We sell kitchen and workshop machines to spice shops, herbalists and small food makers, who now grind in small batches.
We want a benchtop stainless hammer mill for dry grain, beans, spices and herbs, fed without stopping.

1. Grind 25 kg an hour of mixed dry goods, including lumps and long stems. The user must be able to change the fineness without tools.
2. Run from a 220 V, 50 Hz single-phase 16 A socket. It must start again with some feed left inside, and show the user when it is being overfed.
3. A stray pebble must not wreck it.
4. Work through the day in dusty rooms at up to 35 °C. Oily spices must not cake from heat. Users have tap water on an 8 mm hose, at 1 bar at most.
5. Take up no more than 600 × 320 mm of bench with the lid shut, and stand no higher than 850 mm, bags and cord aside.
6. Weigh no more than 35 kg, so that two people can carry it.
7. Fit the filter bags that we stock, which have an elastic neck for an 89 mm mouth.
8. Fingers must not reach the rotor through any feed opening. Opening the lid must cut the power, and the mill must never restart by itself.
9. Open without tools for brushing out. The open lid must stay where it is left, and the mill must not tip.
10. Everything that touches food must resist rust, with no paint.

We expect to sell 1,500 a year. It is a middle-priced machine, so cost matters, but it must last. The maker is a stainless equipment works with casting and moulding suppliers. Its ordinary lathes cannot swing wide weldments; those must wait for the one vertical lathe.

# The design

**What the mill has to withstand**

A 16 A single-phase socket leaves room for a 1.5 kW motor. At a two-pole speed of 2,840 rpm that is 1,500 W / 297 rad/s = 5 N·m. The other loads are the pull of the hammers, a start against leftover feed, 1 bar of water, and a heavy lid hanging open. The bench limit of 600 × 320 mm settles the layout.

**One column on the motor's shaft**

The motor stands upright under the chamber and its shaft carries the hammers. A motor beside the chamber, with a belt, would put a 180 mm casing next to a 200 mm lid: 380 mm across, against 320. Placed lengthwise, it would stand either where the open lid's tray swings down or where the powder bag hangs.

A four-pole motor also loses. The hammers sweep 150 mm, which gives π × 0.15 × 2,840 / 60 = 22 m/s at the tips. At half the speed they would have to sweep 300, and the chamber's rim alone would pass 320.

A bought flange motor of size 90 has a shaft end 50 long. Seal, hub, knife plate and nut need 67.5 above the flange. The motor is therefore built into the column, and it is also the frame. A finned aluminium extrusion is clamped between two cast end shields by four M6 tie rods. The lower shield is the pedestal, and the upper one carries the chamber on a Ø95 spigot. The sheet jacket guides the air and guards the fins. It ends 0.5 below the chamber, so the chamber seats on the motor alone.

**Beating without jamming**

Three knives break lumps, and three swinging hammers beat the pieces against a toothed liner. Rigid hammers would trap a pebble in the 2 mm gap to the liner. These fold through 90° onto flats on the carrier, and the gap opens to 19. Each hammer pulls on its pin with about 0.175 kg × 0.056 m × 297² = 860 N. Over a Ø10 pin and a 33.5 mm eye that is 2.6 MPa. The knife plate holds the pins' upper ends, so they do not stand as cantilevers.

Hammers, pins, knives and liner are 420 stainless, hardened for wear. Bowl, carrier, screen and lid are 304.

The motor blocks a discharge through the floor, so the powder leaves sideways through a curved screen. The screen drops into a pocket between the liner's ends and lifts out by a ledge. Changing the fineness means slackening two ring nuts and swapping the screen. Behind it, a cast spout divides into two Ø89 mouths with beads: one for the powder bag, one for the sleeve that lets the air out.

**Feeding past the guard**

A tray sloping at 14° leads to a window in the tower, with a sliding gate to meter the feed. The window is 17 clear over its middle 48 mm, which passes nuts, and 12 clear out to its full width of 76. The tray's lip runs 22 to 33 mm inside the tower's wall, over a funnel that drops the feed on the rotor's middle. The tower is 155 high to keep fingers off. The shortest way in, past the lip's sides, is by estimate 93 mm to the funnel's throat and 31 more to a folded hammer, 124 in all. ISO 13857 asks for 120 behind the 17 mm middle; a tower 35 lower would leave 94.

Long stems go down the top tube, past a damper that also sets the air. A bare bore of 54 would need 850 mm of distance, so a fixed cross of two halved strips is welded into the tube's foot, 181 above the hammers. Its quarters are 26 wide, which needs 120, and they pass lumps of up to 21 mm.

**Two separate coolings**

The motor loses about 270 W. A fan just above the base draws air through the bottom and drives it up between the fins and out of four slots under the chamber. At an estimated 24 l/s the air warms by 270 / (1.2 × 24) = 9 K.

The chamber has its own water jacket, a space 5.7 deep between the cast wall and a welded band. One litre a minute takes up 70 W for each kelvin, so 700 W warms it by only 10 K. At 1 bar the hoop stress in the 2.28 mm band is 0.1 × 91 / 2.28 = 4 MPa.

**A lid that stays put**

The lid carries tower and tray, about 4.3 kg in all. Two swing bolts hold it down on a silicone ring, which is squeezed from 3.5 to 2.7. Ten disc springs, nested in five pairs, press one hinge ear onto a bronze washer with 1,900 N, so that friction should hold the lid at any angle up to its stop at 108°. Five single ones would press with 1,200 N and hold 3.5 N·m, less than the lid's 4.1.

**Power, interlock and restart**

A relay holds itself in through the lid switch and the winding's thermal protector. Lifting the lid, overheating or a power cut drops it, and only the sprung start position of the toggle brings it back. A start capacitor raises the starting torque to an estimated 8 N·m. The ammeter shows overfeeding as more than 8.4 A, and a 10 A breaker backs it up.

**Making 1,500 a year**

- The bowl is investment cast, because flange, seal collar and water recess would otherwise be cut from solid. Band, spout, hinge and lugs are welded on first. All fits are then turned in one visit to the vertical lathe, so weld distortion is cut away. Whether that lathe has the hours for 1,500 bowls has to be worked out.
- The base pan is drawn. Jacket, tray, brackets and screen are laser cut, then rolled or bent, and need no press tools.
- The shields are gravity die cast with 2° of draft, then turned. The motor frame has one section throughout, so it is sawn from an extrusion.
- The rotor cage is die cast through the raw core, in the 99.5% aluminium that its bars are sized for; A380 conducts less than half as well. The core is then ground to size.
- Fan and control box are injection moulded.

Bearings, seals, springs, switches, relay, capacitors, bags, feet and fasteners are bought.

**Order of assembly**

Wind and varnish the stator core, then lower it into the heated frame. Shrink the caged core onto the shaft, balance it, and add the bearings and upper shield. Stack the motor, tighten the tie rods and press the fan on from below. Slide the jacket over, screw on the base, hang the capacitors in it and close it with the bottom plate and feet. Bolt down the finished chamber; fit seal, liner, screen, carrier, hammers, knife plate and the single nut. Then add lid switch, lid and clamps, and last the control box, rod and bags.

**Check against the brief**

1. 25 kg an hour: to be tested. Lumps over 21 mm must be broken first; the buyer has yet to say whether larger ones are fed. Feeding without a stop: to be tested, as grain may not slide at 14°; the tray would then have to be steeper. Tool-free change of fineness: met once there are finer screens, as nuts and screen are worked by hand. The screen detailed here has 2 mm holes; finer ones are not drawn yet and need their own trials.
2. Supply and starting under load: to be tested. The estimate is 8.4 A running and about 35 A for a second at the start. Overfeeding shown: not clearly yet; the ammeter's dial needs a mark at the rated 8.4 A.
3. Pebbles: to be tested. The hammers fold, but the knives are rigid.
4. Hose: met; the nipples take 8 mm hose, and the band's 4 MPa at 1 bar is far below 304's yield of about 200. Heat and dust: to be tested in a long run. The motor's speed and losses are unproven until a rotor with the purer cage has run.
5. Size: met, at about 520 × 274 mm of 600 × 320, and 734 high of 850, to the top of the bag rod.
6. Mass: met, under the limit of 35 kg. The budget is 25 kg; the pieces add up to nearer 29, which is too much for one person.
7. Bags: met, on two Ø89 mouths.
8. Finger reach: to be tested with a probe. By estimate every way in from the tray's window is at least 124 mm long to the knives and hammers, and the top tube's cross stands 181 above them; both need 120. Power cut on opening: met; the switch opens once its plunger has risen 0.7, at about 1.4° of lid. No self-restart: met, as the open relay's coil has no feed until the toggle is held at start. Lid shut until the rotor stands still: missed. There is no guard lock, and the rotor coasts for some 6 s, so the user must switch off and wait before slackening the clamps. A locking lid switch must replace the plain one, freed by a timer only after the longest run-down; it costs more and stays locked in a power cut. Its room beside the bowl, the timer's room in the control box, the wiring of both and the longest run-down have to be worked out.
9. Opening without tools: met, but with the lid lock only while plugged in; the plug must be pulled once the lid is open, before brushing out. Lid staying put: to be tested. The friction is estimated at 5.5 N·m against the lid's 4.1, and at 4.5 once the washer has worn by 0.3. Tipping: met with the lid left open. It pulls with 4.3 kg × 130 mm beyond the feet's nearest edge, against 24.6 kg × 73 mm. The lid moves stiffly and must be raised by its two clamp forks, with about 50 N in all; a level pull on the tower can rock the mill, and the instructions must say so. This stays open until the lid has a lifting handle or the feet stand wider.
10. Rust: met for dry use and brushing, with bare stainless for all metal that food touches. Hardened 420 resists less than 304, so rotor and liner should not be left wet.

Cost: not costed. The castings and the built-in motor are the items to price first.

Life: not shown. The bearings' hours must be worked out, and the wear of hammers, knives, liner and seal tested.

**Before release**

The model that follows does not yet have the lid lock, which holds up its release.

design.py (build123d, millimetres) builds the pieces and their assembly, and ends with product, the parts list, where each made piece names the folder of its shop programs. Its other words: bodies: what moves as one, the first standing still; joins: how the copies of a body hold; joints: a tree, each at 0 in the pose drawn; stops: copies that meet at the end of a range; followers: pushed along until they touch; cables: drawn only; order: each copy with the way it comes from, and how far; show: about six seconds of the product at work; in_place: wound, tied or threaded where it sits; yearly: how many are made in a year; spec: the ratings, loads, sizes and flows of such a product; drives: what moves each axis; tools: tool points with their payload; harnesses: wires and cables with their ends, holds and runs, cut to length. Part 1 of 5:

FILE: design.py
"""Benchtop continuous-feed hammer mill, 1.5 kW, with its motor built into the column."""
import math

from build123d import *


# Names: _Z is a height above the bench, _AZ a bearing round the shaft, anticlockwise from the tray (+x), _AT a radius from the shaft.

LEAD_IN, DRAFT, CAST_R = 0.5, 2, 2  # chamfer of spigots and seats; draft and corner radius of castings
PITCH = {2.5: 0.45, 3: 0.5, 4: 0.7, 5: 0.8, 6: 1, 8: 1.25, 12: 1.75}  # metric coarse
CLEARANCE = {3: 3.4, 4: 4.5, 5: 5.5, 6: 6.6, 8: 9, 16: 16.5}  # holes that a thread passes through
LOCK_T = {3: 0.8, 4: 0.9, 5: 1.6, 6: 1.6, 12: 2.5}  # spring washers, pressed flat

# ---- base (its own +x, like the jacket's and the motor's, points to the control box)
BOX_AZ = -124
FOOT_D, FOOT_H, FOOT_AT, FOOT_START, FEET = 30, 15, 103, 60, 4
FOOT_SEAT = 4.2  # from a foot's top to its screw's head
BASE_D, BASE_H, BASE_EDGE_R = 250, 47, 5
STEP_AT, STEP_H, STEP_ANGLE, STEP_R = 92, 5, 50, 3  # the raised middle that the jacket stands on
VENT_W, RIM_VENTS = 7, (113, 15, 8)  # radius, arc and number of a ring of slots
FAN_EYE_D, PLATE_VENTS = 86, ((20, 27, 6), (31, 38, 6), (42, 44, 6), (82, 36, 8))  # the fan draws through these as well
GROMMET_AT, GROMMET_D, RISER_ANGLES = 77, 10, (-18, -6, 6)  # both capacitors' cables and the lid switch's rise here
BASE_T, PLATE_T, PLATE_PLAY = 1.52, 0.76, 0.5  # 16 and 22 gauge
POST_D, POST_H, POST_THREAD = 10, BASE_H - BASE_T - PLATE_T, 14

# ---- run and start capacitor, which hang in the base
CAPACITOR_D, CAPACITOR_H, CAPACITOR_STUD_L, CAPACITOR_CABLE_D = 45, 94, 10, 6
CAPACITOR_AT, CAPACITOR_TOE, CAPACITOR_BACK, CAPACITOR_DROP = 58, 5, 54, 26.5  # one on each side, with its cable toward the grommets
BRACKET_W, BRACKET_H, BRACKET_FOOT, BRACKET_BEND = 24, 38, 24, 2

# ---- jacket
JACKET_D, JACKET_H, JACKET_Z = 180, 231.5, FOOT_H + BASE_H + STEP_H
JACKET_T = 0.76  # 22 gauge
JACKET_END_PLAY = 0.5  # under the chamber, which seats on the motor alone
SLOT_H, SLOT_ARC, SLOTS = 8, 60, 4  # the cooling air leaves here
RIB_ANGLE = 36
RIBS = (RIB_ANGLE, -RIB_ANGLE, RIB_ANGLE - 180, 180 - RIB_ANGLE)  # tie rods and base screws lie on these
JACKET_RIBS = RIBS[:3]  # the jacket is screwed to two at the box, and to one at the back
LOW_SCREW_Z, HIGH_SCREW_Z = 95, 150
HATCH_W, HATCH_H, HATCH_R, HATCH_Z = 70, 50, 6, 139  # opening to the terminals, behind the box
LEAD_D, LEAD_ANGLE, LEAD_Z, LEAD_NUT_IN = 5.6, 90, 221, 1.8  # the lid switch's sleeved lead, and its gland
GROMMET_ANGLES = (*RISER_ANGLES, LEAD_ANGLE)  # that lead runs straight down to the base
MOUNT_AT, MOUNT_ANGLES, MOUNT_TURN, MOUNT_HOLE_D, MOUNT_H = 82, (48, 24), -15, 4.8, 6  # and is tied to two mounts under the pan
WALL_MOUNT_Z, WALL_MOUNT_W = 150, 12.5  # and to one that is stuck inside the jacket

# ---- stator: two poles
CORE_D, CORE_H, CORE_Z, BORE_D, AIR_GAP = 130, 90, 148, 72, 0.4
CORE_SHRINK = 0.18  # the frame goes on at 180 C, and still grips by 0.05 at 110 C
STATOR_SLOTS, SLOT_MOUTH = 24, 2.4
TOOTH_TIP_AT = 36.8  # the wedges lie against the back of the teeth's tips
SLOT_IN, SLOT_AT, SLOT_R = 37.6, 45.5, 3.8  # the copper's room, where it leaves liner and wedge
SLOT_FLARE = 180 / STATOR_SLOTS  # the teeth are parallel
FILM_T, FILM_OUT = 0.25, 2.5  # liners and wedges stand out of the core for creepage
WEDGE_T, WEDGE_BEND, WEDGE_LAP = 0.35, 0.4, 3.5  # a wedge is a U of film, whose legs lap inside the liner's
MAIN_HEAD, MAIN_IN, MAIN_OUT = 30, 41, 60  # end turns, 55% copper: how far they stand out of the core, inner and outer radius
AUX_HEAD, AUX_IN, AUX_OUT = 15, 39.6, 61
PAPER_T, PAPER_IN, PAPER_OUT = 0.25, 39, 62  # phase paper between the two windings' end turns
FILM_L, LONG_FILM_L = CORE_H + 2 * FILM_OUT, CORE_H + 2 * (AUX_HEAD + PAPER_T)  # the main winding's liners reach through the paper
PROTECTOR_ANGLE, PROTECTOR_L, PROTECTOR_W, PROTECTOR_T = -50, 20, 8, 4

# ---- motor frame and end shields
MOTOR_D, PEDESTAL_H, WEB_T, SKIRT_T, RIB_W = 177.4, 45, 6, 3, 15
JACKET_LEAD_IN = 2  # chamfer on ribs and skirt; the rolled jacket has 1.1 of play on them
SPIGOT_D, SPIGOT_H, SPIGOT_T = CORE_D - 0.04, 4, 4
SHAFT_EYE_D, SEAT_FLOOR_T, LOW_BOSS_D, LOW_WEB_T = 24, 4, 57, 4.5
FRAME_Z, FRAME_H, FRAME_D, FRAME_BORE = JACKET_Z + PEDESTAL_H, 162, 138, 128.5
SHIELD_Z = FRAME_Z + FRAME_H
FIN_AT, FIN_T, FIN_ANGLES = 86, 2.2, (49, 58, 67, 76, 104, 113, 122, 131, 157, 166, 175)
TIE_AT, TIE_L, TIE_BORE, TIE_RIB_W, TIE_EAR_L, TIE_EAR_W = 75, 190, 7, 12, 17, 16
BASE_SCREW_AT, WASHER_T = 80, 1.6
TIE_THREAD, BASE_THREAD, JACKET_THREAD, FLANGE_THREAD, PAD_THREAD = 10, 16, 10, 16, 14  # tapped depths
TIE_TOP_Z = FRAME_Z - TIE_THREAD + 0.5 + TIE_L
FLANGE_SPIGOT_D, FLANGE_SCREW_AT, FLANGE_SCREWS = 95, 57.5, 4  # spigot and hole circle of IEC 90 B14
FLANGE_RING_T, FLANGE_POST_D = 5, 16
DRAIN_D, DRAIN_DEEP, DRAIN_ANGLES = 5, 12, (112, -112)  # what the slinger throws off runs out here

# ---- terminals on the frame
PAD_AT, PAD_W = 73, 50
LEAD_HOLE_Z, LEAD_HOLE_D = 131.5, 12
STRIP_POLES = {"Z2": 2, "U2": 2, "U1": 2, "TP": 1, "K1": 1}  # from the left: each pole's net, and its columns of two spring clamps
STRIP_Z, STRIP_ACROSS = 144, -6.5  # the face that the wires enter, from below
STRIP_W, STRIP_L, STRIP_H, STRIP_PITCH, STRIP_TIERS = 35, 12, 12.5, 4.2, (3.5, 9)
STRIP_ENTRY_D, STRIP_ENTRY_L, STRIP_TUBE_L, STRIP_BAR_T = 3.2, 3, 6, 0.8  # live metal stays 3 from the fixing screws
STRIP_FOOT_L, STRIP_FOOT_H, STRIP_SCREW_AT, STRIP_SCREW_UP = 5, 6.4, 12, 14.5
EARTH_ZS, EARTH_ACROSS, EARTH_ANGLES, EARTH_TAG_T = (123, 155), 18.5, (55, -90), 0.8  # a screw each for the cord's earth and the toggle's
WELL_T, GASKET_W, GASKET_T, GASKET_SQUEEZE = 2.5, 96, 2, 0.4  # a rubber well shuts the terminals off from the cooling air; its flange seals the box
RISER_AT, RISERS = 80, ((-21, CAPACITOR_CABLE_D), (-12, CAPACITOR_CABLE_D), (8, LEAD_D))  # cables through its floor: across, diameter
RISER_SLIT = 0.6  # each cable snaps in from behind

# ---- squirrel cage and fan
BARS, BAR_AT, BAR_W, BAR_L, SKEW = 18, 29.3, 4, 11.6, 360 / STATOR_SLOTS
END_RING_D, END_RING_BORE, END_RING_H = 70.6, 32, 7  # bars and rings are sized for 99.5% aluminium, which conducts 58% as well as copper
WAFTERS, WAFTER_AT, WAFTER_L, WAFTER_T, WAFTER_H, WAFTER_DRAFT = 6, 26, 12, 3.5, 8, 3  # blades on each end ring that stir the air
PEG_D = 7  # pegs between the blades are clipped for balancing
ROTOR_STOCK = 0.2  # the stack's bore is sized once the cage is cast, and its outside once it is on the shaft
FAN_D, FAN_H, FAN_Z, FAN_T, FAN_BLEND = 126, 28, JACKET_Z + 2, 2.5, 1.2  # the base pan shrouds its blades
FAN_SHOULDER_Z, FAN_CLIP_Z = FAN_Z + FAN_H, FAN_Z - 0.1  # the hub is pressed up to the shoulder, and the circlip backs it
FAN_HUB_D, FAN_SEAT_D, FAN_FLAT, FAN_RELIEF_R, FAN_PRESS = 24, 18, 7.5, 1, 0.08  # its bore has no draft, and is tight on round and flat
BLADES, BLADE_AT, BLADE_L, BLADE_T, BLADE_DRAFT = 9, 26, 35.5, 2.2, 1

# ---- bearings and shaft
LOW_BEARING, TOP_BEARING = (20, 28.6, 47, 14), (25, 33.6, 52, 15)  # 6204 and 6205: bore, inner ring, outside, width
LOW_BEARING_Z, TOP_BEARING_Z = 108, 268
LOW_COLLAR_Z, TOP_CLIP_Z = LOW_BEARING_Z + LOW_BEARING[3], TOP_BEARING_Z + TOP_BEARING[3]
LOW_SEAT_D, TOP_SEAT_D, TRACK_D = LOW_BEARING[0] + 0.008, TOP_BEARING[0] + 0.008, TOP_BEARING[0] - 0.03  # seats k6; the seal's track h11
WAVE_H, WAVE_T, WAVE_PRESS = 2.2, 0.6, 0.2  # as fitted under the lower bearing: 3.9 high when free, so it has 1.7 of travel at 52 N/mm
CAP_D, CAP_EYE_D, CAP_T, CAP_SCREWS, CAP_SCREW_AT, CAP_SCREW_Z = 74, 44, 6.35, 3, 32, 286
CAP_Z, TOP_SEAT_Z = TOP_BEARING_Z - CAP_T, TOP_BEARING_Z + 0.2  # the cap clamps the outer ring before it meets the shield
SLINGER_D, SLINGER_BORE, SLINGER_T, SLINGER_Z = 50, 23.5, 3, 289  # stretched on the shaft; keeps what passes the seal out of the bearing
CORE_SEAT_D, CORE_SEAT_PRESS, COLLAR_D, LOW_COLLAR_D = 28, 0.05, 31, 26  # the rotor core is shrunk on at 300 C, up to the collar
RELIEF_W, RELIEF_DEEP, RELIEF_R, RELIEF_RAMP = 2.5, 0.4, 0.6, 15  # rounded run-out at each seat's shoulder
CLIP_T, CLIP_GROOVE_W, FAN_GROOVE_D, TOP_GROOVE_D = 1.2, 1.3, 17, 23.9  # DIN 471

# ---- chamber (its own +x points to the spout)
SPOUT_AZ = 180
BOWL_Z, BOWL_H, BOWL_D, BOWL_BORE = JACKET_Z + JACKET_H + JACKET_END_PLAY, 89, 186, 164
RIM_D, RIM_H, RIM_BLEND, RIM_Z = 200, 10, 1, BOWL_Z + BOWL_H
LAND_D, LAND_H = 183, 2  # the raised middle of the rim, which the lid is clamped on
RING_BORE, RING_CORD, RING_GROOVE_W, RING_GROOVE_H = 168, 3.5, 4.6, 2.7  # O-ring in the land
RING_GROOVE_AT = RING_BORE / 2 + 0.2  # the ring is stretched onto the groove's inner wall
FLOOR_T, FLOOR_WEB_T, BOWL_FLANGE_D, BOWL_SPIGOT_H, BOWL_SPIGOT_BORE = 6, 3.5, 134, 3, 88
FLOOR_Z = BOWL_Z + FLOOR_T
BOWL_COUNTERSINK = 18  # ISO 10642 M8
SEAL_D, SEAL_H, SEAL_Z, SEAL_EYE_D, SEAL_BOSS_D, LIP_PRESS, SEAL_PRESS = 40, 7, 303, 33, 48, 0.3, 0.1  # DIN 3760 AS, flush in a collar
OUTLET_ARC, OUTLET_W, OUTLET_H, OUTLET_R, OUTLET_Z = 80, 66, 64, 5, 341  # solid part of the wall, and its window
DOWEL_D, DOWEL_L, DOWEL_ANGLE, DOWEL_Z = 4, 14, -37, 310  # keys the liner; plug-welded from outside

# ---- water jacket
BOWL_WALL, BAND_T, BAND_LAP = 3, 2.28, 3  # the water runs between wall and band
SEAM_BEVEL = 2.5  # groove for the band's lower weld, which lies above the faced underside
BAND_H, BAND_ARC = BOWL_H - RIM_H - RIM_BLEND, 360 - OUTLET_ARC - 0.8
NIPPLE_AZ, NIPPLE_Z, NIPPLE_AT, BOSS_D, BOSS_NECK_D, BOSS_HOLE_D = 90, 345, 96, 16, 13, 13.3
G18, G18_PITCH, G18_DEEP, NIPPLE_THREAD, NIPPLE_SEAL_T = 9.728, 0.907, 8.5, 7, 1  # ISO 228 port, DIN 7603 ring

# ---- spout and bag rod
FORK_AT, FORK_Z, ELBOW_R, BLEND_R = 140, 336, 56, 8  # the axes of the spout's two mouths meet at the fork
DUCT_W, DUCT_H, DUCT_R, DUCT_Z, DUCT_END = 77, 74, 6, 340, 152
MOUTH_D, UP_L, UP_TILT, DOWN_L, DOWN_TILT = 89, 72, 32, 76, 23
SPOUT_T, BEAD_W, BEAD_H = 2, 5, 1  # a bead keeps the bag on each mouth
SOCKET_AT, SOCKET_AZ, SOCKET_Z = 115, 166, DUCT_Z + DUCT_H / 2
SOCKET_D, SOCKET_H, SOCKET_DEEP = 9, 42, 34
ROD_D, ROD_L, ROD_TURN_R = 6, 340, 6
HOOK_DROP, HOOK_R, HOOK_ARC, HOOK_TIP, HOOK_AZ = 9, 9, 150, 4, -58

# ---- lid clamps
CLAMP_AZ, CLAMP_AT, CLAMP_Z = 120, 114, 334
LUG_W, LUG_H, LUG_T, LUG_R, LUG_BLEND = 42, 24, 3, 5, 1.5
BOLT_D, BOLT_L, BOLT_EYE_D, BOLT_EYE_W = 6, 80, 14, 7  # DIN 444
BOLT_THREAD = 2 * BOLT_D + 6
EAR_GAP, EAR_T, EAR_R = BOLT_EYE_W + 0.4, 4, 9
CLAMP_PIN_D, CLAMP_PIN_HEAD, CLAMP_HEAD_H, CLAMP_HEAD_R, CLAMP_PIN_END = 6, 10, 2, 1.2, 2.5
CLAMP_GRIP, E_GROOVE_D, E_GROOVE_W = EAR_GAP + 2 * EAR_T + 0.2, 4, 0.8  # groove for DIN 6799
PIN_PLAY = 0.04  # off the clamps' and the hinge's pins
NUT_RING_D, NUT_RING_T, NUT_RING_UP, NUT_TIGHT_AT = 28, 5.5, 20, -20
PRONG_T, PRONG_W, PRONG_ROOT, PRONG_TIP, PRONG_R = 6.35, 26, 28, 10, 6
PRONG_Z, PRONG_PLAY, LID_SEAT_R = 396, 0.3, 3.5  # the forks are let into the lid

# ---- hinge
HINGE_X, HINGE_Z, LID_OPEN = 117, 377, 108
HINGE_T, HINGE_W, HINGE_R, HINGE_BEND = 3.42, 58, 13, 4.5
HINGE_PIN, HINGE_PIN_L, HINGE_PIN_THREAD = 8, HINGE_W + 1, 11
HINGE_PIN_HEAD, HINGE_HEAD_H, HINGE_HEAD_R, HINGE_WASHER_T = 14, 2.5, 1.5, 1.2
HINGE_SHANK = 10  # the pin steps up behind the front cheek
LEAF_T, LEAF_BEND, LEAF_UP, LEAF_PLAY = 4.76, 5, 17, 0.1  # LEAF_UP: from the pin to the leaf's underside
LEAF_END, TONGUE_NECK, TONGUE_W = 85, 38, 44  # the tongue widens round its screw holes
LEAF_SEAT_W, LEAF_SCREWS = 46, ((94, -13), (94, 13))
THRUST_D, THRUST_BORE, THRUST_T = 22, 8.2, 1  # the front ear is drawn onto a bronze washer, whose friction holds the lid at any angle
DISC_PAIRS, DISC_D, DISC_BORE, DISC_T, DISC_CONE = 5, 20, 8.2, 1, 0.55  # nested DIN 2093 springs between the pin's step and the front cheek
DISC_PRESSED = 0.3  # each, which gives 1900 N for a pair
DISC_H = DISC_T + DISC_CONE - DISC_PRESSED
DISC_PAIR_H = DISC_H + DISC_T
CHEEK_R, CHEEK_DROP, CHEEK_HEEL, CHEEK_W = THRUST_D / 2, 36, 9, HINGE_W - 2 * (LEAF_T + THRUST_T)
STOP_FROM, STOP_TO = 14.5, 20  # the open leaf's rear edge lies flat on a shoulder of each cheek, this far along it from the pin
HINGE_STEP = LEAF_T + THRUST_T + HINGE_T + DISC_PAIRS * DISC_PAIR_H

# ---- lid switch
SWITCH_AZ, SWITCH_AT, SWITCH_Z = -38, 97, 309
SWITCH_W, SWITCH_DEEP, SWITCH_H, SWITCH_PAD_W, SWITCH_LEAD_OUT = 28, 25, 58, 32, 12
SWITCH_HOLES, SWITCH_BACK_T = ((-9, 7), (9, 38)), 4  # across and up, under its cover
CONTACTS_Z, CONTACTS_H, CONTACTS_W, CONTACTS_DEEP, CONTACTS_PITCH = 22, 11, 20, 12, 9  # its contact block, with two screw clamps
BOOT_L = 20
PLUNGER_D, PLUNGER_L, PLUNGER_OUT, PLUNGER_Z = 7, 14, 14, 390
PLUNGER_PRESSED, PLUNGER_SPARE = 2.2, 3  # it switches after 1.5
STRIKER_L, STRIKER_W, STRIKER_T, STRIKER_R, STRIKER_Z = 17, 22, 6.35, 3, 391.5
SET_SCREW_D, SET_SCREW_L, SET_SCREW_OUT = 6, 8, SWITCH_AT + PLUNGER_OUT - RIM_D / 2  # sets how far the plunger is pressed

# ---- liner and screen
LINER_D, LINER_BORE, LINER_H, LINER_ARC = BOWL_BORE - 0.2, 154, BOWL_H - FLOOR_T - 0.2, 300
GROOVES, GROOVE_PITCH, GROOVE_START, GROOVE_TWIST, GROOVE_DEEP, GROOVE_ROOT_W = 29, 9, 66, 28, 2.5, 2
SCREEN_HOLE, SCREEN_PITCH = 2, 3.6  # the coarse screen of the set
SCREEN_ARC, SCREEN_T, SCREEN_FRAME_T, SCREEN_PLAY = 66, 0.76, 2.28, 0.3
GRIP_W, GRIP_ARC = 8, 40  # a ledge by which the screen is lifted out
GRIP_Z = FLOOR_Z + LINER_H - SCREEN_FRAME_T  # flush with the top edge: it clears the hammers even if the screen is put in upside down
HOOK_HOLE_D, HOOK_HOLE_Z, HOOK_HOLE_ANGLE = 8, 370, 100  # two hooks lift the liner
SCREEN_R = LINER_D / 2 - SCREEN_FRAME_T
SCREEN_ROWS = int(OUTLET_H / 2 / SCREEN_PITCH)  # rows and columns on each side of the middle
SCREEN_WINDOW_ARC, SCREEN_WINDOW_H = 2 * math.degrees(math.asin(OUTLET_W / BOWL_BORE)), OUTLET_H - 2

# ---- hammer rotor
CARRIER_Z, CARRIER_D, CARRIER_T = FLOOR_Z + 2, 108, 6
HUB_D, HUB_H, HUB_BLEND, SEAT_D = 36, 40, 4, 20
HOOD_D, HOOD_H, HOOD_BORE, HOOD_DEEP = 58, 9, SEAL_BOSS_D + 2, 5  # the carrier reaches down over the seal's collar as a labyrinth
HUB_Z = CARRIER_Z + HOOD_DEEP
JACK_D, JACK_AT = 6, 45  # three M6 screws push the carrier off its seat
KEY_W, KEY_L, KEY_DEEP, KEY_IN_HUB, KEY_ROOT_R, KEY_Z = 6, 28, 3.5, 2.8, 0.25, HUB_Z + 18  # DIN 6885
HAMMERS, PIN_AT, PIN_D, PIN_L, PIN_END_D, PIN_END_L = 3, 42, 10, HUB_H - CARRIER_T, 8, 4.5
PIN_FOOT_L, PIN_PRESS = CARRIER_T - 0.2, 0.03  # a pin's foot is pressed into the carrier, so that the hammer turns on the hard journal
SWEPT_D, HEAD_IN, HEAD_W, HEAD_H, HEAD_DROP = 150, 18, 12, 60, 4
HAMMER_H, HAMMER_NECK, HAMMER_EYE_D, HAMMER_BORE = PIN_L - 0.5, 8, 22, PIN_D + 0.2
HAMMER_SWING, CARRIER_FLAT = 90, PIN_AT - HEAD_W / 2  # a folded hammer lies with its flank on a flat of the carrier, 19 clear of the liner
KNIFE_Z, KNIFE_T, KNIFE_AT, KNIFE_W, KNIFE_HUB_R, KNIFE_HOLE = CARRIER_Z + HUB_H, 4.76, 58, 20, 26, PIN_END_D + 0.1
SPANNER_HOLE_D, SPANNER_AT = 6.5, 20  # a face spanner holds the rotor while its nut is turned
EDGE_FROM, EDGE_ANGLE, EDGE_LAND = 34, 30, 0.4
STUD_D, STUD_Z, STUD_NECK_D, STUD_NECK_W, STUD_CHAMFER = 12, KNIFE_Z + 6.5, 9.4, 3.5, 1.2  # M12: the nut tightens as the rotor starts
SHAFT_Z, SHAFT_TOP_Z = FAN_Z - 5, KNIFE_Z + 19.5

# ---- lid and tower
LID_H, LID_EDGE_R, LID_LIP_R, INLET_D = 11, 1.5, 0.8, 50
LID_TOP_Z = RIM_Z + LID_H
LID_RECESS_D, LID_STEP_D, LID_STEP = 160, 117, 2  # two shallow steps in its underside
LID_POCKET_D, LID_POCKET_DEEP = 123, 4  # under the tower
TOWER_D, TOWER_H, TUBE_D, TUBE_EDGE_R, TOP_Z = 129, 155, 57, 0.6, 615  # its height keeps fingers 120 from the hammers
TOWER_T, TOWER_CAP_T, TUBE_T, TUBE_H = 2, 1.52, 1.5, 65
CROSS_T, CROSS_H = 1.52, 12  # two halved strips quarter the tube's foot, so that no hand passes
WINDOW_W, WINDOW_H, WINDOW_R = 76, 13.5, 3.5  # the tray lies on its sill; it is low at its ends, where the rotor is nearest
ARCH_W, ARCH_H = 48, 18.5  # the window's high middle passes nuts, but no hand
WINDOW_CUTS = [(w, h, (h - WINDOW_H) / 2) for w, h in ((ARCH_W, ARCH_H), (WINDOW_W, WINDOW_H))]  # width, height and rise: both stand on the sill
TOWER_NUT_FLATS = 7  # M4 nuts are welded behind the wall
TOWER_NUT_AT = math.sqrt((TOWER_D / 2 - TOWER_T) ** 2 - TOWER_NUT_FLATS**2 / 4)
FUNNEL_T, FUNNEL_H, FUNNEL_BEND, FUNNEL_KNEE, FUNNEL_RIM = 0.76, 44, 3, INLET_D / 2 + 6, TOWER_D / 2 - TOWER_T - 0.05

# ---- damper in the top tube
DAMPER_Z, DAMPER_AZ = 593, 14
SPINDLE_D, SPINDLE_END, CRANK_AT, CRANK_L, CRANK_R = 6, 41, 44, 19, 7
DAMPER_T, DAMPER_PLAY, DAMPER_SCREW_AT = 0.91, 0.7, 12
BUSH_D, BUSH_L, BUSH_FLANGE_D, BUSH_FLANGE_T = 8, 4, 12, 1  # the spindle's bushes have their flanges inside the tube
BUSH_AT = math.sqrt((TUBE_D / 2 - TUBE_T) ** 2 - BUSH_FLANGE_D**2 / 4)
FRICTION_CORD, FRICTION_GAP = 2, 1.6  # a rubber ring is squeezed between each bush and the damper
FRICTION_AT = BUSH_AT - BUSH_FLANGE_T - FRICTION_GAP / 2

# ---- tray and feed gate
TRAY_X, TRAY_Z, TRAY_L, TRAY_SLOPE = 55, 481.5, 249, 14
TRAY_ROOT_W, TRAY_END_W, TRAY_ROOT_H, TRAY_END_H = 86, 190, 57, 25
TRAY_T, TRAY_BEND, HEM = 1.52, 1.6, 6.5  # the hems stay open, since a closed one would crack
TRAY_SIDE_LAP, TRAY_END_LAP = 5.7, 2.3  # the walls run past their bends to close the corners
TRAY_EAR_AZ, TRAY_EAR_PAST, TRAY_SCREW_Z = 58, 8, (490, 527)
TRAY_LIP = 25  # reaches through the tower's window and over the funnel, and keeps fingers from the rotor
APRON_W, APRON_ARC, APRON_TIP_W, APRON_PLAY, TRAY_RELIEF = 7, 82, 2, 0.1, 0.4  # the tray's walls and ears stand on an apron, which shuts its corners
GATE_T, GATE_H, GATE_ARC, GATE_Z, GATE_CORNER_R = 0.91, 80, 80, 499, 3
GATE_R = TOWER_D / 2 + GATE_T
GATE_DOWN, GATE_UP, GATE_SCREW_D, GATE_SCREW_L, GATE_SCREW_Z = 13, 22, 4, 8, 540  # its travel, and the thumb screw that clamps it
GATE_SLOT_L, GATE_SLOT_W = GATE_DOWN + GATE_UP + GATE_SCREW_D, GATE_SCREW_D + 0.4
GATE_SLOT_UP = GATE_SCREW_Z - GATE_Z + (GATE_DOWN - GATE_UP) / 2
GATE_PIN_Z, GATE_PIN_D, GATE_PIN_L, GATE_PIN_R = 575, 5, 13, 1
GATE_SPIGOT_D, GATE_SPIGOT_L, GATE_HOLE_D = 3, 0.7, 3.1
WING_ARC, WING_H = 95, 20  # the gate's wings run behind the tray's ears

# ---- control box (its own x runs right, y up the panel, z out of it)
PANEL_AT, PANEL_Z, PANEL_TILT = 137, 140.5, 19
PANEL_W, PANEL_H, PANEL_R, PANEL_EDGE_R = 92, 82, 4, 2
BOX_T, BOX_SEAM, BOX_STEP, BOX_ARC, BOX_SPAN = 2.5, 21, 0.4, 84, 122
BOX_AT = JACKET_D / 2 + GASKET_T - GASKET_SQUEEZE  # its rim presses the gasket until its flanges lie on the jacket
METER_XY, METER_W, METER_H, GLASS_T = (-16, 10.5), 45, 8, 1.2
METER_BODY_D, METER_BODY_H, METER_STUD_L, METER_STUDS = 38, 22, 8, ((-17.5, -17.5), (17.5, 17.5))
DIAL_W, DIAL_UP, DIAL_PIVOT, DIAL_ZERO, DIAL_ARC = METER_W - 2 * GLASS_T, 4, (0, -12), 135, 90
TOGGLE_XY, TOGGLE_BUSH_D, TOGGLE_BUSH_L, TOGGLE_NUT_H, TOGGLE_TILT, LEGEND_T = (24, 12.5), 12, 12, 2.5, 13, 0.6
TOGGLE_W, TOGGLE_H, TOGGLE_LID_T, TOGGLE_BALL_D, TOGGLE_PIVOT = 19, 29, 1, 8.6, 7.8
BREAKER_XY, BREAKER_BUSH_D, BREAKER_BUSH_L, BREAKER_NUT_H = (27, -21.5), 10, 9, 4.5
TOGGLE_DEEP, BREAKER_DEEP, TAG_L = 20, 30, 6
EARTH_TAG_REACH, EARTH_TAG_L, EARTH_TAG_TURN = 15, 10, 205  # its receptacle stands between the toggle and the side wall, above the gland
RELAY_L, RELAY_W, RELAY_H, RELAY_TAG_W, RELAY_TAG_L = 52.3, 34.5, 26.4, 6.35, 11.5  # a flanged T92 power relay
RELAY_FLANGE_L, RELAY_FLANGE_W, RELAY_FLANGE_T, RELAY_SCREW_AT = 68.6, 16, 2, 29.5
SQUARE_NUT_W, SQUARE_NUT_H = 5.5, 1.8  # the relay's ends keep its square nuts from turning
RELAY_X, RELAY_BACK = -7.5, 33  # it stands on the box's lower wall, with its tags up behind the ammeter
GLAND_BACK, GLAND_D, GLAND_H, GLAND_THREAD, GLAND_NUT_H = 35, 16, 23, 8, 5
GLAND_BORE, GLAND_SEAL_L = 10.8, 8  # only the seal under its dome grips the cable

# ---- bags: rows of middle x, y, z, bearing of the width, tilt of the section, half thickness, half width, depth of the folds
CLOTH_T, GATHERS, CUFF_GRIP = 1.4, 20, 0.2
CUFF = ((0, 3, 2), (7, 2, 1.5), (14, 2, 3))  # distance behind the bead, thickness, depth of the gathers
POWDER_BAG = ((-173, -8, 241, 85, 164, 53, 62, 5), (-174, -16, 215, 72, 174, 48, 68, 7), (-174, -29, 180, 62, 183, 40, 68, 8),
              (-177, -44, 145, 58, 187, 33, 65, 9), (-180, -57, 110, 54, 188, 28, 62, 9), (-183, -70, 80, 50, 192, 23, 62, 7),
              (-190, -82, 59, 46, 205, 19, 70, 5), (-210, -112, 38, 43, 230, 16, 107, 3), (-192, -131, 22, 42, 250, 14, 97, 2),
              (-174, -146, 14, 42, 256, 12, 80, 1.5), (-149, -157, 9, 42, 263, 8, 73, 1.5), (-123, -165, 8, 42, 268, 6, 64, 1.5))
AIR_SLEEVE = ((-185, -5, 406, 94, 31, 51, 57, 2), (-216, -7, 402, 94, 52, 30, 58, 2.5), (-237, -6, 390, 94, 86, 17, 58, 2),
              (-254, -4, 375, 92, 149, 17, 66, 1.5), (-258, -3, 351, 86, 170, 17, 67, 2), (-262, -5, 315, 78, 176, 16, 70, 3),
              (-262, -7, 275, 72, 176, 14, 70, 3), (-262, -8, 235, 66, 175, 11, 73, 2.5), (-263, -8, 200, 62, 175, 7, 75, 1.5),
              (-265, -10, 175, 62, 178, 2, 77, 0), (-267, -12, 161, 62, 180, 1.5, 81, 0))
DRAWSTRING = ((-172, -203, 8), (-192, -199, 1.2), (-235, -178, 1.2), (-285, -125, 1.2), (-335, -95, 1.2), (-385, -60, 1.2))  # ties the bag's foot

# ---- the mains cord as it is delivered, coiled and taped to its plug
CORD_D, CORD_IN = 8, 1  # its sheath ends this far past the gland
CORD_TURNS = (  # place, bearing and slope of each turn under its tape
    ((31, -136, 9), 167, 14), ((49, -183, 20), 1, -41), ((28, -130, 17), -171, 15), ((51, -167, 50), 33, -42))
CORD_LOOPS = (  # from the gland to the plug: length and way of each loop
    (270, ((40, -150, 124), (84, -165, 100), (108, -166, 55), (82, -152, 12))),
    (175, ((-8, -134, 25), (-18, -162, 50), (15, -184, 45))),
    (235, ((104, -182, 4), (132, -137, 4), (83, -114, 8))),
    (115, ((7, -140, 31), (6, -158, 51), (27, -170, 60))),
    (205, ((92, -146, 26), (130, -168, 13), (107, -207, 4))))
PLUG_FACE, PLUG_H = ((0, 36, 14), (-31, -18, 11), (31, -18, 11)), 24
PLUG_TAIL, PLUG_NECK_R, PLUG_TAIL_R, PLUG_CORD_UP = 42, 8.8, 6, 14
PLUG_BEND, PLUG_BEND_R, PLUG_BEND_WAY = 55, 28, 167  # the soft end of its tail bends with the cord
PLUG_XY, PLUG_AZ, PLUG_ROLL = (58, -197), 62, 50
PLUG_BLADES = ((90, 11.1, 21), (210, 9.5, 18), (330, 9.5, 18))  # GB 1002, 16 A: bearing, radius and length of earth, live and neutral

ON_BASE = (Align.CENTER, Align.CENTER, Align.MIN)
HANGING = (Align.CENTER, Align.CENTER, Align.MAX)
OUTWARD = (Align.MIN, Align.CENTER)
SIDES = (-1, 1)
FLIP = Rot(180, 0, 0)


# ======== sketches and places that many pieces share

def tan(degrees):
    return math.tan(math.radians(degrees))


def polar(radius, az):
    return radius * math.cos(math.radians(az)), radius * math.sin(math.radians(az))


def evenly(count, start=0):
    """Bearings at even steps round the shaft."""
    return [start + k * 360 / count for k in range(count)]


def level(z, az=0, radius=0):
    """Upright at a height, with x along a bearing."""
    return Rot(0, 0, az) * Pos(radius, 0, z)


def radial(z, az=0, radius=0):
    """On a wall: z points out along the bearing, y up."""
    return level(z, az, radius) * Plane.YZ.location


def outline(*corners):
    """A polygon; a corner's third number rounds it."""
    with BuildSketch() as sketch:
        with BuildLine():
            Polyline(*[c[:2] for c in corners], close=True)
        make_face()
        for c in corners:
            if len(c) > 2:
                fillet(sketch.vertices().sort_by_distance((*c[:2], 0))[0], c[2])
    face = sketch.face()
    return face if face.normal_at().Z > 0 else -face


def half_section(*corners):
    """Radii and heights of a round piece."""
    return Plane.XZ * outline(*corners)


def rims(builder, d):
    """The circular edges of one diameter, from the lowest up."""
    return builder.edges().filter_by(GeomType.CIRCLE).filter_by(lambda e: abs(2 * e.radius - d) < 0.01).sort_by(Axis.Z)


def roots(faces):
    """The edges round whatever stands on these faces."""
    return ShapeList(edge for face in faces for wire in face.inner_wires() for edge in wire.edges())


def tapped_hole(size, depth):
    """A blind thread; the tap drill runs two pitches further."""
    Hole(size / 2, depth)
    Hole(round(size - PITCH[size], 1) / 2, depth + 2 * PITCH[size])


def arc_wall(inner, outer, arc, z=0):
    """Part of a ring, evenly about +x."""
    with BuildSketch(Plane.XY.offset(z)) as sketch:
        with BuildLine():
            a = CenterArc((0, 0), inner, -arc / 2, arc)
            b = CenterArc((0, 0), outer, -arc / 2, arc)
            Line(a @ 0, b @ 0)
            Line(a @ 1, b @ 1)
        make_face()
    face = sketch.sketch.face()
    return face if face.normal_at().Z > 0 else -face


def fold(sheet, start, end, angle):
    """A bend along an edge that has the tray's sheet on its left: the section to revolve, its axis, and the flange's plane."""
    a, b = sheet.from_local_coords(start), sheet.from_local_coords(end)
    edge = Plane(a, x_dir=b - a, z_dir=sheet.z_dir)
    centre = TRAY_T + TRAY_BEND if angle > 0 else -TRAY_BEND
    section = edge * (Plane.XZ * outline((0, 0), ((b - a).length, 0), ((b - a).length, TRAY_T), (0, TRAY_T)))
    axis = Axis(a + sheet.z_dir * centre, (a - b) * angle)
    return section, axis, Plane(edge.location * Pos(0, 0, centre) * Rot(-angle, 0, 0) * Pos(0, 0, -centre))


PANEL = radial(PANEL_Z, BOX_AZ, PANEL_AT) * Rot(-PANEL_TILT, 0, 0)
CORD_ENTRY = Pos(PANEL_W / 2 + BOX_STEP + GLAND_BACK * tan(DRAFT), 0, -GLAND_BACK) * Rot(0, 90 - DRAFT, 0)
UP_MOUTH = Pos(FORK_AT, 0, 0) * Rot(0, UP_TILT, 0)
DOWN_MOUTH = Pos(FORK_AT, 0, 0) * Rot(0, 180 - DOWN_TILT, 0)
SPOUT = level(FORK_Z, SPOUT_AZ)
TRAY_FLOOR = Plane(Pos(TRAY_X, 0, 0) * Rot(0, -TRAY_SLOPE, 0))
WELL = radial(HATCH_Z, BOX_AZ, PAD_AT)


# ======== base and jacket

def vents(radius, arc, count):
    with BuildSketch() as ring:
        with PolarLocations(0, count):
            SlotArc(Edge.make_circle(radius, start_angle=-arc / 2, end_angle=arc / 2), VENT_W)
    return ring.sketch


def make_base_pan(pierced=True):
    top, r, step_foot = BASE_H + STEP_H, BASE_D / 2, STEP_AT + STEP_H / tan(STEP_ANGLE)
    shift = BASE_T * tan(STEP_ANGLE / 2)
    outside = [(0, top), (STEP_AT, top, STEP_R + BASE_T), (step_foot, BASE_H, STEP_R), (r, BASE_H, BASE_EDGE_R), (r, 0)]
    inside = [(r - BASE_T, 0), (r - BASE_T, BASE_H - BASE_T, BASE_EDGE_R - BASE_T), (step_foot - shift, BASE_H - BASE_T, STEP_R + BASE_T),
              (STEP_AT - shift, top - BASE_T, STEP_R), (0, top - BASE_T)]
    with BuildPart() as pan:
        revolve(half_section(*outside, *inside), Axis.Z)
        if pierced:
            with BuildSketch(Plane.XY.offset(top)):
                add(vents(*RIM_VENTS))
                Circle(FAN_EYE_D / 2)
                with Locations(*[polar(BASE_SCREW_AT, a) for a in RIBS]):
                    Circle(CLEARANCE[6] / 2)
                with Locations(*[polar(GROMMET_AT, a) for a in GROMMET_ANGLES]):
                    Circle(GROMMET_D / 2)
                with Locations(*[polar(MOUNT_AT, a) for a in MOUNT_ANGLES]):
                    Circle(MOUNT_HOLE_D / 2)
            extrude(amount=-2 * STEP_H, mode=Mode.SUBTRACT)
    return pan.part


def make_foot_post():
    with BuildPart() as post:
        Cylinder(POST_D / 2, POST_H, align=ON_BASE)
        chamfer(rims(post, POST_D), LEAD_IN)
        tapped_hole(5, POST_THREAD)
    return post.part


def make_bottom_plate():
    with BuildPart() as plate:
        with BuildSketch():
            Circle(BASE_D / 2 - BASE_T - PLATE_PLAY)
            with PolarLocations(FOOT_AT, FEET, FOOT_START):
                Circle(CLEARANCE[5] / 2, mode=Mode.SUBTRACT)
            for ring in PLATE_VENTS:
                add(vents(*ring), mode=Mode.SUBTRACT)
        extrude(amount=PLATE_T)
    return plate.part


def make_capacitor_bracket():
    angle = outline((-BRACKET_FOOT, 0), (0, 0, BRACKET_BEND + BASE_T), (0, BRACKET_H),
                    (-BASE_T, BRACKET_H), (-BASE_T, BASE_T, BRACKET_BEND), (-BRACKET_FOOT, BASE_T))
    with BuildPart() as bracket:
        extrude(Plane.YZ * angle, BRACKET_W / 2, both=True)
        with Locations(Plane.XZ * Pos(0, CAPACITOR_DROP)):
            Hole(CLEARANCE[8] / 2)
    return bracket.part


def make_jacket():
    r = JACKET_D / 2
    with BuildPart() as jacket:
        with BuildSketch():
            Circle(r)
            Circle(r - JACKET_T, mode=Mode.SUBTRACT)
        extrude(amount=JACKET_H)
        for az in evenly(SLOTS):
            extrude(Rot(0, 0, az) * arc_wall(r - 2, r + 1, SLOT_ARC, JACKET_H - SLOT_H), SLOT_H, mode=Mode.SUBTRACT)
        with BuildSketch(Plane(radial(HATCH_Z - JACKET_Z))):
            RectangleRounded(HATCH_W, HATCH_H, HATCH_R)
        extrude(amount=r, mode=Mode.SUBTRACT)
        with Locations(*[radial(z - JACKET_Z, a, r) for a in JACKET_RIBS for z in (LOW_SCREW_Z, HIGH_SCREW_Z)]):
            Hole(CLEARANCE[5] / 2, 3 * JACKET_T)
        with Locations(radial(LEAD_Z - JACKET_Z, LEAD_ANGLE, r)):
            Hole(CLEARANCE[GLAND_D] / 2, 3 * JACKET_T)
    return jacket.part


# ======== motor

STRIP_SCREWS = [(s * STRIP_SCREW_AT, STRIP_SCREW_UP) for s in SIDES]
LOWER_SHIELD_HOLES = (  # thread, depth, places
    (6, TIE_THREAD, [level(PEDESTAL_H, a, TIE_AT) for a in RIBS]),
    (6, BASE_THREAD, [level(0, a, BASE_SCREW_AT) * FLIP for a in RIBS]),
    (5, JACKET_THREAD, [radial(LOW_SCREW_Z - JACKET_Z, a, MOTOR_D / 2) for a in JACKET_RIBS]))
FRAME_HOLES = (
    (5, MOTOR_D / 2 - TIE_AT - 1, [radial(HIGH_SCREW_Z - FRAME_Z, a, MOTOR_D / 2) for a in JACKET_RIBS]),
    (4, PAD_THREAD, [radial(z - FRAME_Z, 0, PAD_AT) * Pos(EARTH_ACROSS, 0) for z in EARTH_ZS]),
    (2.5, PAD_THREAD, [radial(STRIP_Z - FRAME_Z, 0, PAD_AT) * Pos(STRIP_ACROSS + x, y) for x, y in STRIP_SCREWS]))
DRAINS = [radial(WEB_T + DRAIN_D / 2 + 0.5, az, FLANGE_SPIGOT_D / 2 + FLANGE_RING_T + CAST_R) for az in DRAIN_ANGLES]


def jacket_lead_in(top):
    r = MOTOR_D / 2
    return half_section((r - JACKET_LEAD_IN, top), (r + 1, top - JACKET_LEAD_IN - 1), (r + 1, top))


def make_lower_shield(drilled=True):
    """End shield and pedestal in one; the air rises between its web and its skirt."""
    r, spigot, boss = MOTOR_D / 2, SPIGOT_D / 2, LOW_BOSS_D / 2
    under, spigot_top, boss_top = PEDESTAL_H - WEB_T, PEDESTAL_H + SPIGOT_H, LOW_COLLAR_Z - JACKET_Z
    seat_deep = LOW_BEARING[3] + WAVE_H
    boss_foot = boss_top - seat_deep - SEAT_FLOOR_T
    skirt = half_section((r, 0), (r, PEDESTAL_H), (r - SKIRT_T - PEDESTAL_H * tan(DRAFT), PEDESTAL_H), (r - SKIRT_T, 0))
    web = half_section(
        (0, boss_foot), (boss - 1, boss_foot, CAST_R), (boss + 2, under, 3), (FRAME_D / 2 - 0.5, under), (FRAME_D / 2, PEDESTAL_H),  # underside
        (spigot, PEDESTAL_H), (spigot, spigot_top), (spigot - SPIGOT_T + 0.5, spigot_top), (spigot - SPIGOT_T, under + LOW_WEB_T, CAST_R),  # spigot
        (boss + 1, under + LOW_WEB_T, 3), (boss, boss_top), (0, boss_top))  # bearing boss
    with BuildPart() as shield:
        with BuildSketch(Plane.XY.offset(PEDESTAL_H)):  # four legs
            with Locations(*[level(0, a, CORE_D / 2 + LEAD_IN) for a in RIBS]):
                RectangleRounded(2 * RIB_W, RIB_W, 4, align=OUTWARD)
        extrude(amount=-PEDESTAL_H, taper=DRAFT)
        Cylinder(r, PEDESTAL_H, align=ON_BASE, mode=Mode.INTERSECT)
        revolve(skirt, Axis.Z)
        upright = shield.edges().filter_by(lambda e: e.bounding_box().size.Z > 1 and e.geom_type != GeomType.LINE)
        fillet(upright.filter_by(lambda e: math.hypot(e.center().X, e.center().Y) > BASE_SCREW_AT), CAST_R)
        revolve(web, Axis.Z)
        with Locations((0, 0, boss_top)):
            CounterBoreHole(SHAFT_EYE_D / 2, LOW_BEARING[2] / 2, seat_deep)
        chamfer([rims(shield, d)[-1] for d in (SPIGOT_D, LOW_BEARING[2])], LEAD_IN)
        revolve(jacket_lead_in(PEDESTAL_H), Axis.Z, mode=Mode.SUBTRACT)
        for size, depth, places in LOWER_SHIELD_HOLES if drilled else ():
            with Locations(*places):
                tapped_hole(size, depth)
    return shield.part


def frame_section():
    with BuildSketch() as section:
        Circle(FRAME_D / 2)
        with Locations(*[Rot(0, 0, s * a) for a in FIN_ANGLES for s in SIDES]):
            RectangleRounded(FIN_AT, FIN_T, 1, align=OUTWARD)
        with Locations(*[Rot(0, 0, a) for a in RIBS]):
            Rectangle(MOTOR_D, TIE_RIB_W, align=OUTWARD)
        RectangleRounded(PAD_AT, PAD_W, 1, align=OUTWARD)
        Circle(MOTOR_D / 2, mode=Mode.INTERSECT)
        fillet(section.vertices().filter_by(lambda v: round(2 * math.hypot(v.X, v.Y), 2) in (FRAME_D, MOTOR_D) and abs(v.Y) > 1), 1.5)
        Circle(FRAME_BORE / 2, mode=Mode.SUBTRACT)
        with Locations(*[polar(TIE_AT, a) for a in RIBS]):
            Circle(TIE_BORE / 2, mode=Mode.SUBTRACT)
    return section.face()


def make_motor_frame():
    with BuildPart() as frame:
        extrude(frame_section(), FRAME_H)
        Hole(CORE_D / 2, SPIGOT_H + 1)
        with Locations((0, 0, FRAME_H)):
            Hole(CORE_D / 2, SHIELD_Z - CORE_Z)  # the wound stator stands on this bore's shoulder
        revolve(jacket_lead_in(FRAME_H), Axis.Z, mode=Mode.SUBTRACT)
        chamfer([rims(frame, CORE_D)[end] for end in (0, -1)], LEAD_IN)
        with Locations(radial(LEAD_HOLE_Z - FRAME_Z, 0, PAD_AT)):
            Hole(LEAD_HOLE_D / 2, PAD_THREAD)
        for size, depth, places in FRAME_HOLES:
            with Locations(*places):
                Hole(size / 2, depth)
    return frame.part

def make_upper_shield(drilled=True):
    """It holds the fixed bearing, and carries the chamber on a ring and four posts."""
    spigot, recess, boss, post = SPIGOT_D / 2, FLANGE_SPIGOT_D / 2, CAP_D / 2, FLANGE_POST_D / 2
    mouth, shoulder, boss_top, top = [z - SHIELD_Z for z in (TOP_SEAT_Z, TOP_CLIP_Z, CAP_SCREW_Z, BOWL_Z)]
    ring = recess + FLANGE_RING_T
    body = half_section(
        (0, mouth), (boss, mouth), (boss + 0.5, 1, CAST_R),  # bearing boss
        (spigot - SPIGOT_T, 1, CAST_R), (spigot - SPIGOT_T + 0.5, -SPIGOT_H), (spigot, -SPIGOT_H), (spigot, 0),  # spigot
        (FRAME_D / 2, 0), (FRAME_D / 2 - 0.5, WEB_T), (ring + 1, WEB_T, CAST_R),  # web
        (ring, top), (recess, top), (recess, top - SPIGOT_H), (recess - 1, top - SPIGOT_H), (recess - 1.6, WEB_T, CAST_R),  # the chamber's ring
        (boss + 0.5, WEB_T, CAST_R), (boss, boss_top), (0, boss_top))
    post_section = half_section((0, WEB_T - 1), (post + 3, WEB_T - 1), (post + 3, WEB_T), (post + 1, WEB_T, 1.5), (post, top), (0, top))
    with BuildPart() as shield:
        revolve(body, Axis.Z)
        with Locations(level(mouth) * FLIP):
            CounterBoreHole(CAP_EYE_D / 2, TOP_BEARING[2] / 2, shoulder - mouth)
        chamfer([rims(shield, d)[0] for d in (SPIGOT_D, TOP_BEARING[2])], LEAD_IN)
        with BuildSketch():
            with Locations(*[level(0, a, CORE_D / 2 + LEAD_IN) for a in RIBS]):
                RectangleRounded(TIE_EAR_L, TIE_EAR_W, 3, align=OUTWARD)
        extrude(amount=WEB_T, taper=DRAFT)
        for place in PolarLocations(FLANGE_SCREW_AT, FLANGE_SCREWS):
            revolve(place * post_section, Axis(place))
        if drilled:
            with Locations((0, 0, top)), PolarLocations(FLANGE_SCREW_AT, FLANGE_SCREWS):
                tapped_hole(8, FLANGE_THREAD)
            with Locations(*[polar(TIE_AT, a) for a in RIBS]):
                Hole(CLEARANCE[6] / 2)
            with PolarLocations(CAP_SCREW_AT, CAP_SCREWS):
                Hole(CLEARANCE[5] / 2)
            with Locations(*DRAINS):
                Hole(DRAIN_D / 2, DRAIN_DEEP)
    return shield.part


def make_bearing_cap():
    with BuildPart() as cap:
        with BuildSketch():
            Circle(CAP_D / 2)
            Circle(CAP_EYE_D / 2, mode=Mode.SUBTRACT)
        extrude(amount=CAP_T)
        with PolarLocations(CAP_SCREW_AT, CAP_SCREWS):
            Hole(2.5)  # M5
    return cap.part


def make_slinger():
    with BuildPart() as slinger:
        Cylinder(SLINGER_D / 2, SLINGER_T, align=ON_BASE)
        Hole(SLINGER_BORE / 2)
    return slinger.part


def stator_slot(grown=0, start=SLOT_IN):
    r = SLOT_R + grown
    back, wide = polar(r, 90 + SLOT_FLARE)
    narrow = wide - (SLOT_AT + back - start) * tan(SLOT_FLARE)
    with BuildSketch() as slot:
        with BuildLine():
            bottom = ThreePointArc((SLOT_AT + back, -wide), (SLOT_AT + r, 0), (SLOT_AT + back, wide))
            Polyline(bottom @ 1, (start, narrow), (start, -narrow), bottom @ 0)
        make_face()
    return slot.face()


def make_slot_liner(length=FILM_L):
    section = stator_slot(FILM_T, TOOTH_TIP_AT) - stator_slot(0, TOOTH_TIP_AT)
    with BuildPart() as liner:
        extrude(section, length)
    return liner.part


def make_long_slot_liner():
    return make_slot_liner(LONG_FILM_L)


def wedge_section(wall=0):
    """The outside of a wedge; with a wall, the room within it."""
    back = TOOTH_TIP_AT + wall
    half = (SLOT_R - wall) / math.cos(math.radians(SLOT_FLARE)) - (SLOT_AT - back) * tan(SLOT_FLARE)
    run, spread = polar(WEDGE_LAP - wall * tan(45 - SLOT_FLARE / 2), SLOT_FLARE)
    side = [(back, half, WEDGE_BEND + WEDGE_T - wall), (back + run, half + spread)]
    return outline(*side, *[(x, -y, *r) for x, y, *r in reversed(side)])


def make_slot_wedge():
    section = wedge_section() - wedge_section(WEDGE_T)
    with BuildPart() as wedge:
        extrude(section, FILM_L)
    return wedge.part


def make_stator_core(stock=0):
    slot = stator_slot(FILM_T, TOOTH_TIP_AT)
    with BuildPart() as core:
        with BuildSketch():
            Circle((CORE_D + CORE_SHRINK) / 2 + stock)
            Circle(BORE_D / 2, mode=Mode.SUBTRACT)
            with PolarLocations(0, STATOR_SLOTS):
                add(slot, mode=Mode.SUBTRACT)
            with PolarLocations(BORE_D / 2, STATOR_SLOTS):
                Rectangle(2 * SLOT_IN - BORE_D, SLOT_MOUTH, mode=Mode.SUBTRACT)
        extrude(amount=CORE_H)
    return core.part


SLOT_PLACES = [Rot(0, 0, az) for az in evenly(STATOR_SLOTS)]
AUX_ARC = 60  # a third of each pole
AUX_SLOTS = [place for az, place in zip(evenly(STATOR_SLOTS), SLOT_PLACES) if az % 180 < AUX_ARC]
MAIN_SLOTS = [place for place in SLOT_PLACES if place not in AUX_SLOTS]
PROTECTOR_SEAT = radial(-(MAIN_HEAD + AUX_HEAD) / 2, PROTECTOR_ANGLE, MAIN_OUT - 3)


def main_belts():
    """Where the main winding's lined coil sides pass through the auxiliary winding's end turns."""
    belt = arc_wall(BORE_D / 2, SLOT_AT + SLOT_R + FILM_T + 0.05, 180 - AUX_ARC)
    return [Rot(0, 0, az) * belt for az in evenly(2, (180 + AUX_ARC) / 2 - SLOT_FLARE)]


def coil_side(past):
    """The copper in one slot, which runs on past both faces of the core."""
    slot, in_wedge, wedge = stator_slot(), wedge_section(WEDGE_T), level(-FILM_OUT) * make_slot_wedge()
    with BuildPart() as side:
        extrude(level(-past) * slot, CORE_H + 2 * past, dir=(0, 0, 1))
        add(wedge, mode=Mode.SUBTRACT)
        extrude(level(-FILM_OUT) * in_wedge, FILM_L)
    return side.part


def make_main_winding():
    """The room that it fills: two thirds of the slots, and a ring of end turns beyond each face of the core."""
    side, ring_from = coil_side(AUX_HEAD + 5), AUX_HEAD + PAPER_T
    with BuildPart() as winding:
        with Locations(*MAIN_SLOTS):
            add(side)
        for low, high in ((-MAIN_HEAD, -ring_from), (CORE_H + ring_from, CORE_H + MAIN_HEAD)):
            revolve(half_section((MAIN_IN, low, 2.5), (MAIN_OUT, low, 4), (MAIN_OUT, high, 4), (MAIN_IN, high, 2.5)), Axis.Z)
        with Locations(PROTECTOR_SEAT):
            Box(2 * PROTECTOR_L, MAIN_HEAD, PROTECTOR_T, align=ON_BASE, mode=Mode.SUBTRACT)
    return winding.part


def make_auxiliary_winding():
    """Its end turns lie next to the core, behind the main winding's coil sides."""
    side, belts = coil_side(AUX_HEAD - 3), main_belts()
    with BuildPart() as winding:
        for low, high in ((-AUX_HEAD, -FILM_OUT), (CORE_H + FILM_OUT, CORE_H + AUX_HEAD)):
            revolve(half_section((AUX_IN, low, 2), (AUX_OUT, low, 4), (AUX_OUT, high, 4), (AUX_IN, high, 2)), Axis.Z)
        extrude(belts, CORE_H + MAIN_HEAD, both=True, mode=Mode.SUBTRACT)
        with Locations(*AUX_SLOTS):
            add(side)
    return winding.part


def make_phase_paper():
    belts = main_belts()
    with BuildPart() as paper:
        with BuildSketch():
            Circle(PAPER_OUT)
            Circle(PAPER_IN, mode=Mode.SUBTRACT)
            add(belts, mode=Mode.SUBTRACT)
        extrude(amount=PAPER_T)
    return paper.part


def skewed_bar(steps=4):
    with BuildPart() as bar:
        for k in range(steps + 1):
            with BuildSketch(Plane(level(k * CORE_H / steps, k * SKEW / steps, BAR_AT))):
                SlotOverall(BAR_L, BAR_W)
        loft(ruled=True)
    return bar.part


def make_rotor_core(stock=0):
    bar = skewed_bar()
    with BuildPart() as core:
        with BuildSketch():
            Circle(BORE_D / 2 - AIR_GAP + stock)
            Circle(CORE_SEAT_D / 2 - stock, mode=Mode.SUBTRACT)
        extrude(amount=CORE_H)
        with PolarLocations(0, BARS):
            add(bar, mode=Mode.SUBTRACT)
    return core.part


def end_rings():
    inner, outer = END_RING_BORE / 2, END_RING_D / 2
    with BuildPart() as ring:
        revolve(half_section((inner, 0), (outer, 0), (outer - 0.3, END_RING_H, 1), (inner + 0.5, END_RING_H, 1)), Axis.Z)
        with BuildSketch(Plane.XY.offset(END_RING_H)):
            with PolarLocations(WAFTER_AT, WAFTERS, 180 / WAFTERS):
                SlotOverall(WAFTER_L, WAFTER_T)
            with PolarLocations(WAFTER_AT, WAFTERS):
                Circle(PEG_D / 2)
        extrude(amount=WAFTER_H, taper=WAFTER_DRAFT)
        fillet(roots(ring.faces().filter_by(Plane.XY)).filter_by(lambda e: e.length < END_RING_BORE), 1)
    return [FLIP * ring.part, level(CORE_H) * ring.part]


def make_rotor_cage():
    bar, rings = skewed_bar(), end_rings()
    with BuildPart() as cage:
        add(rings)
        with PolarLocations(0, BARS):
            add(bar)
    return cage.part
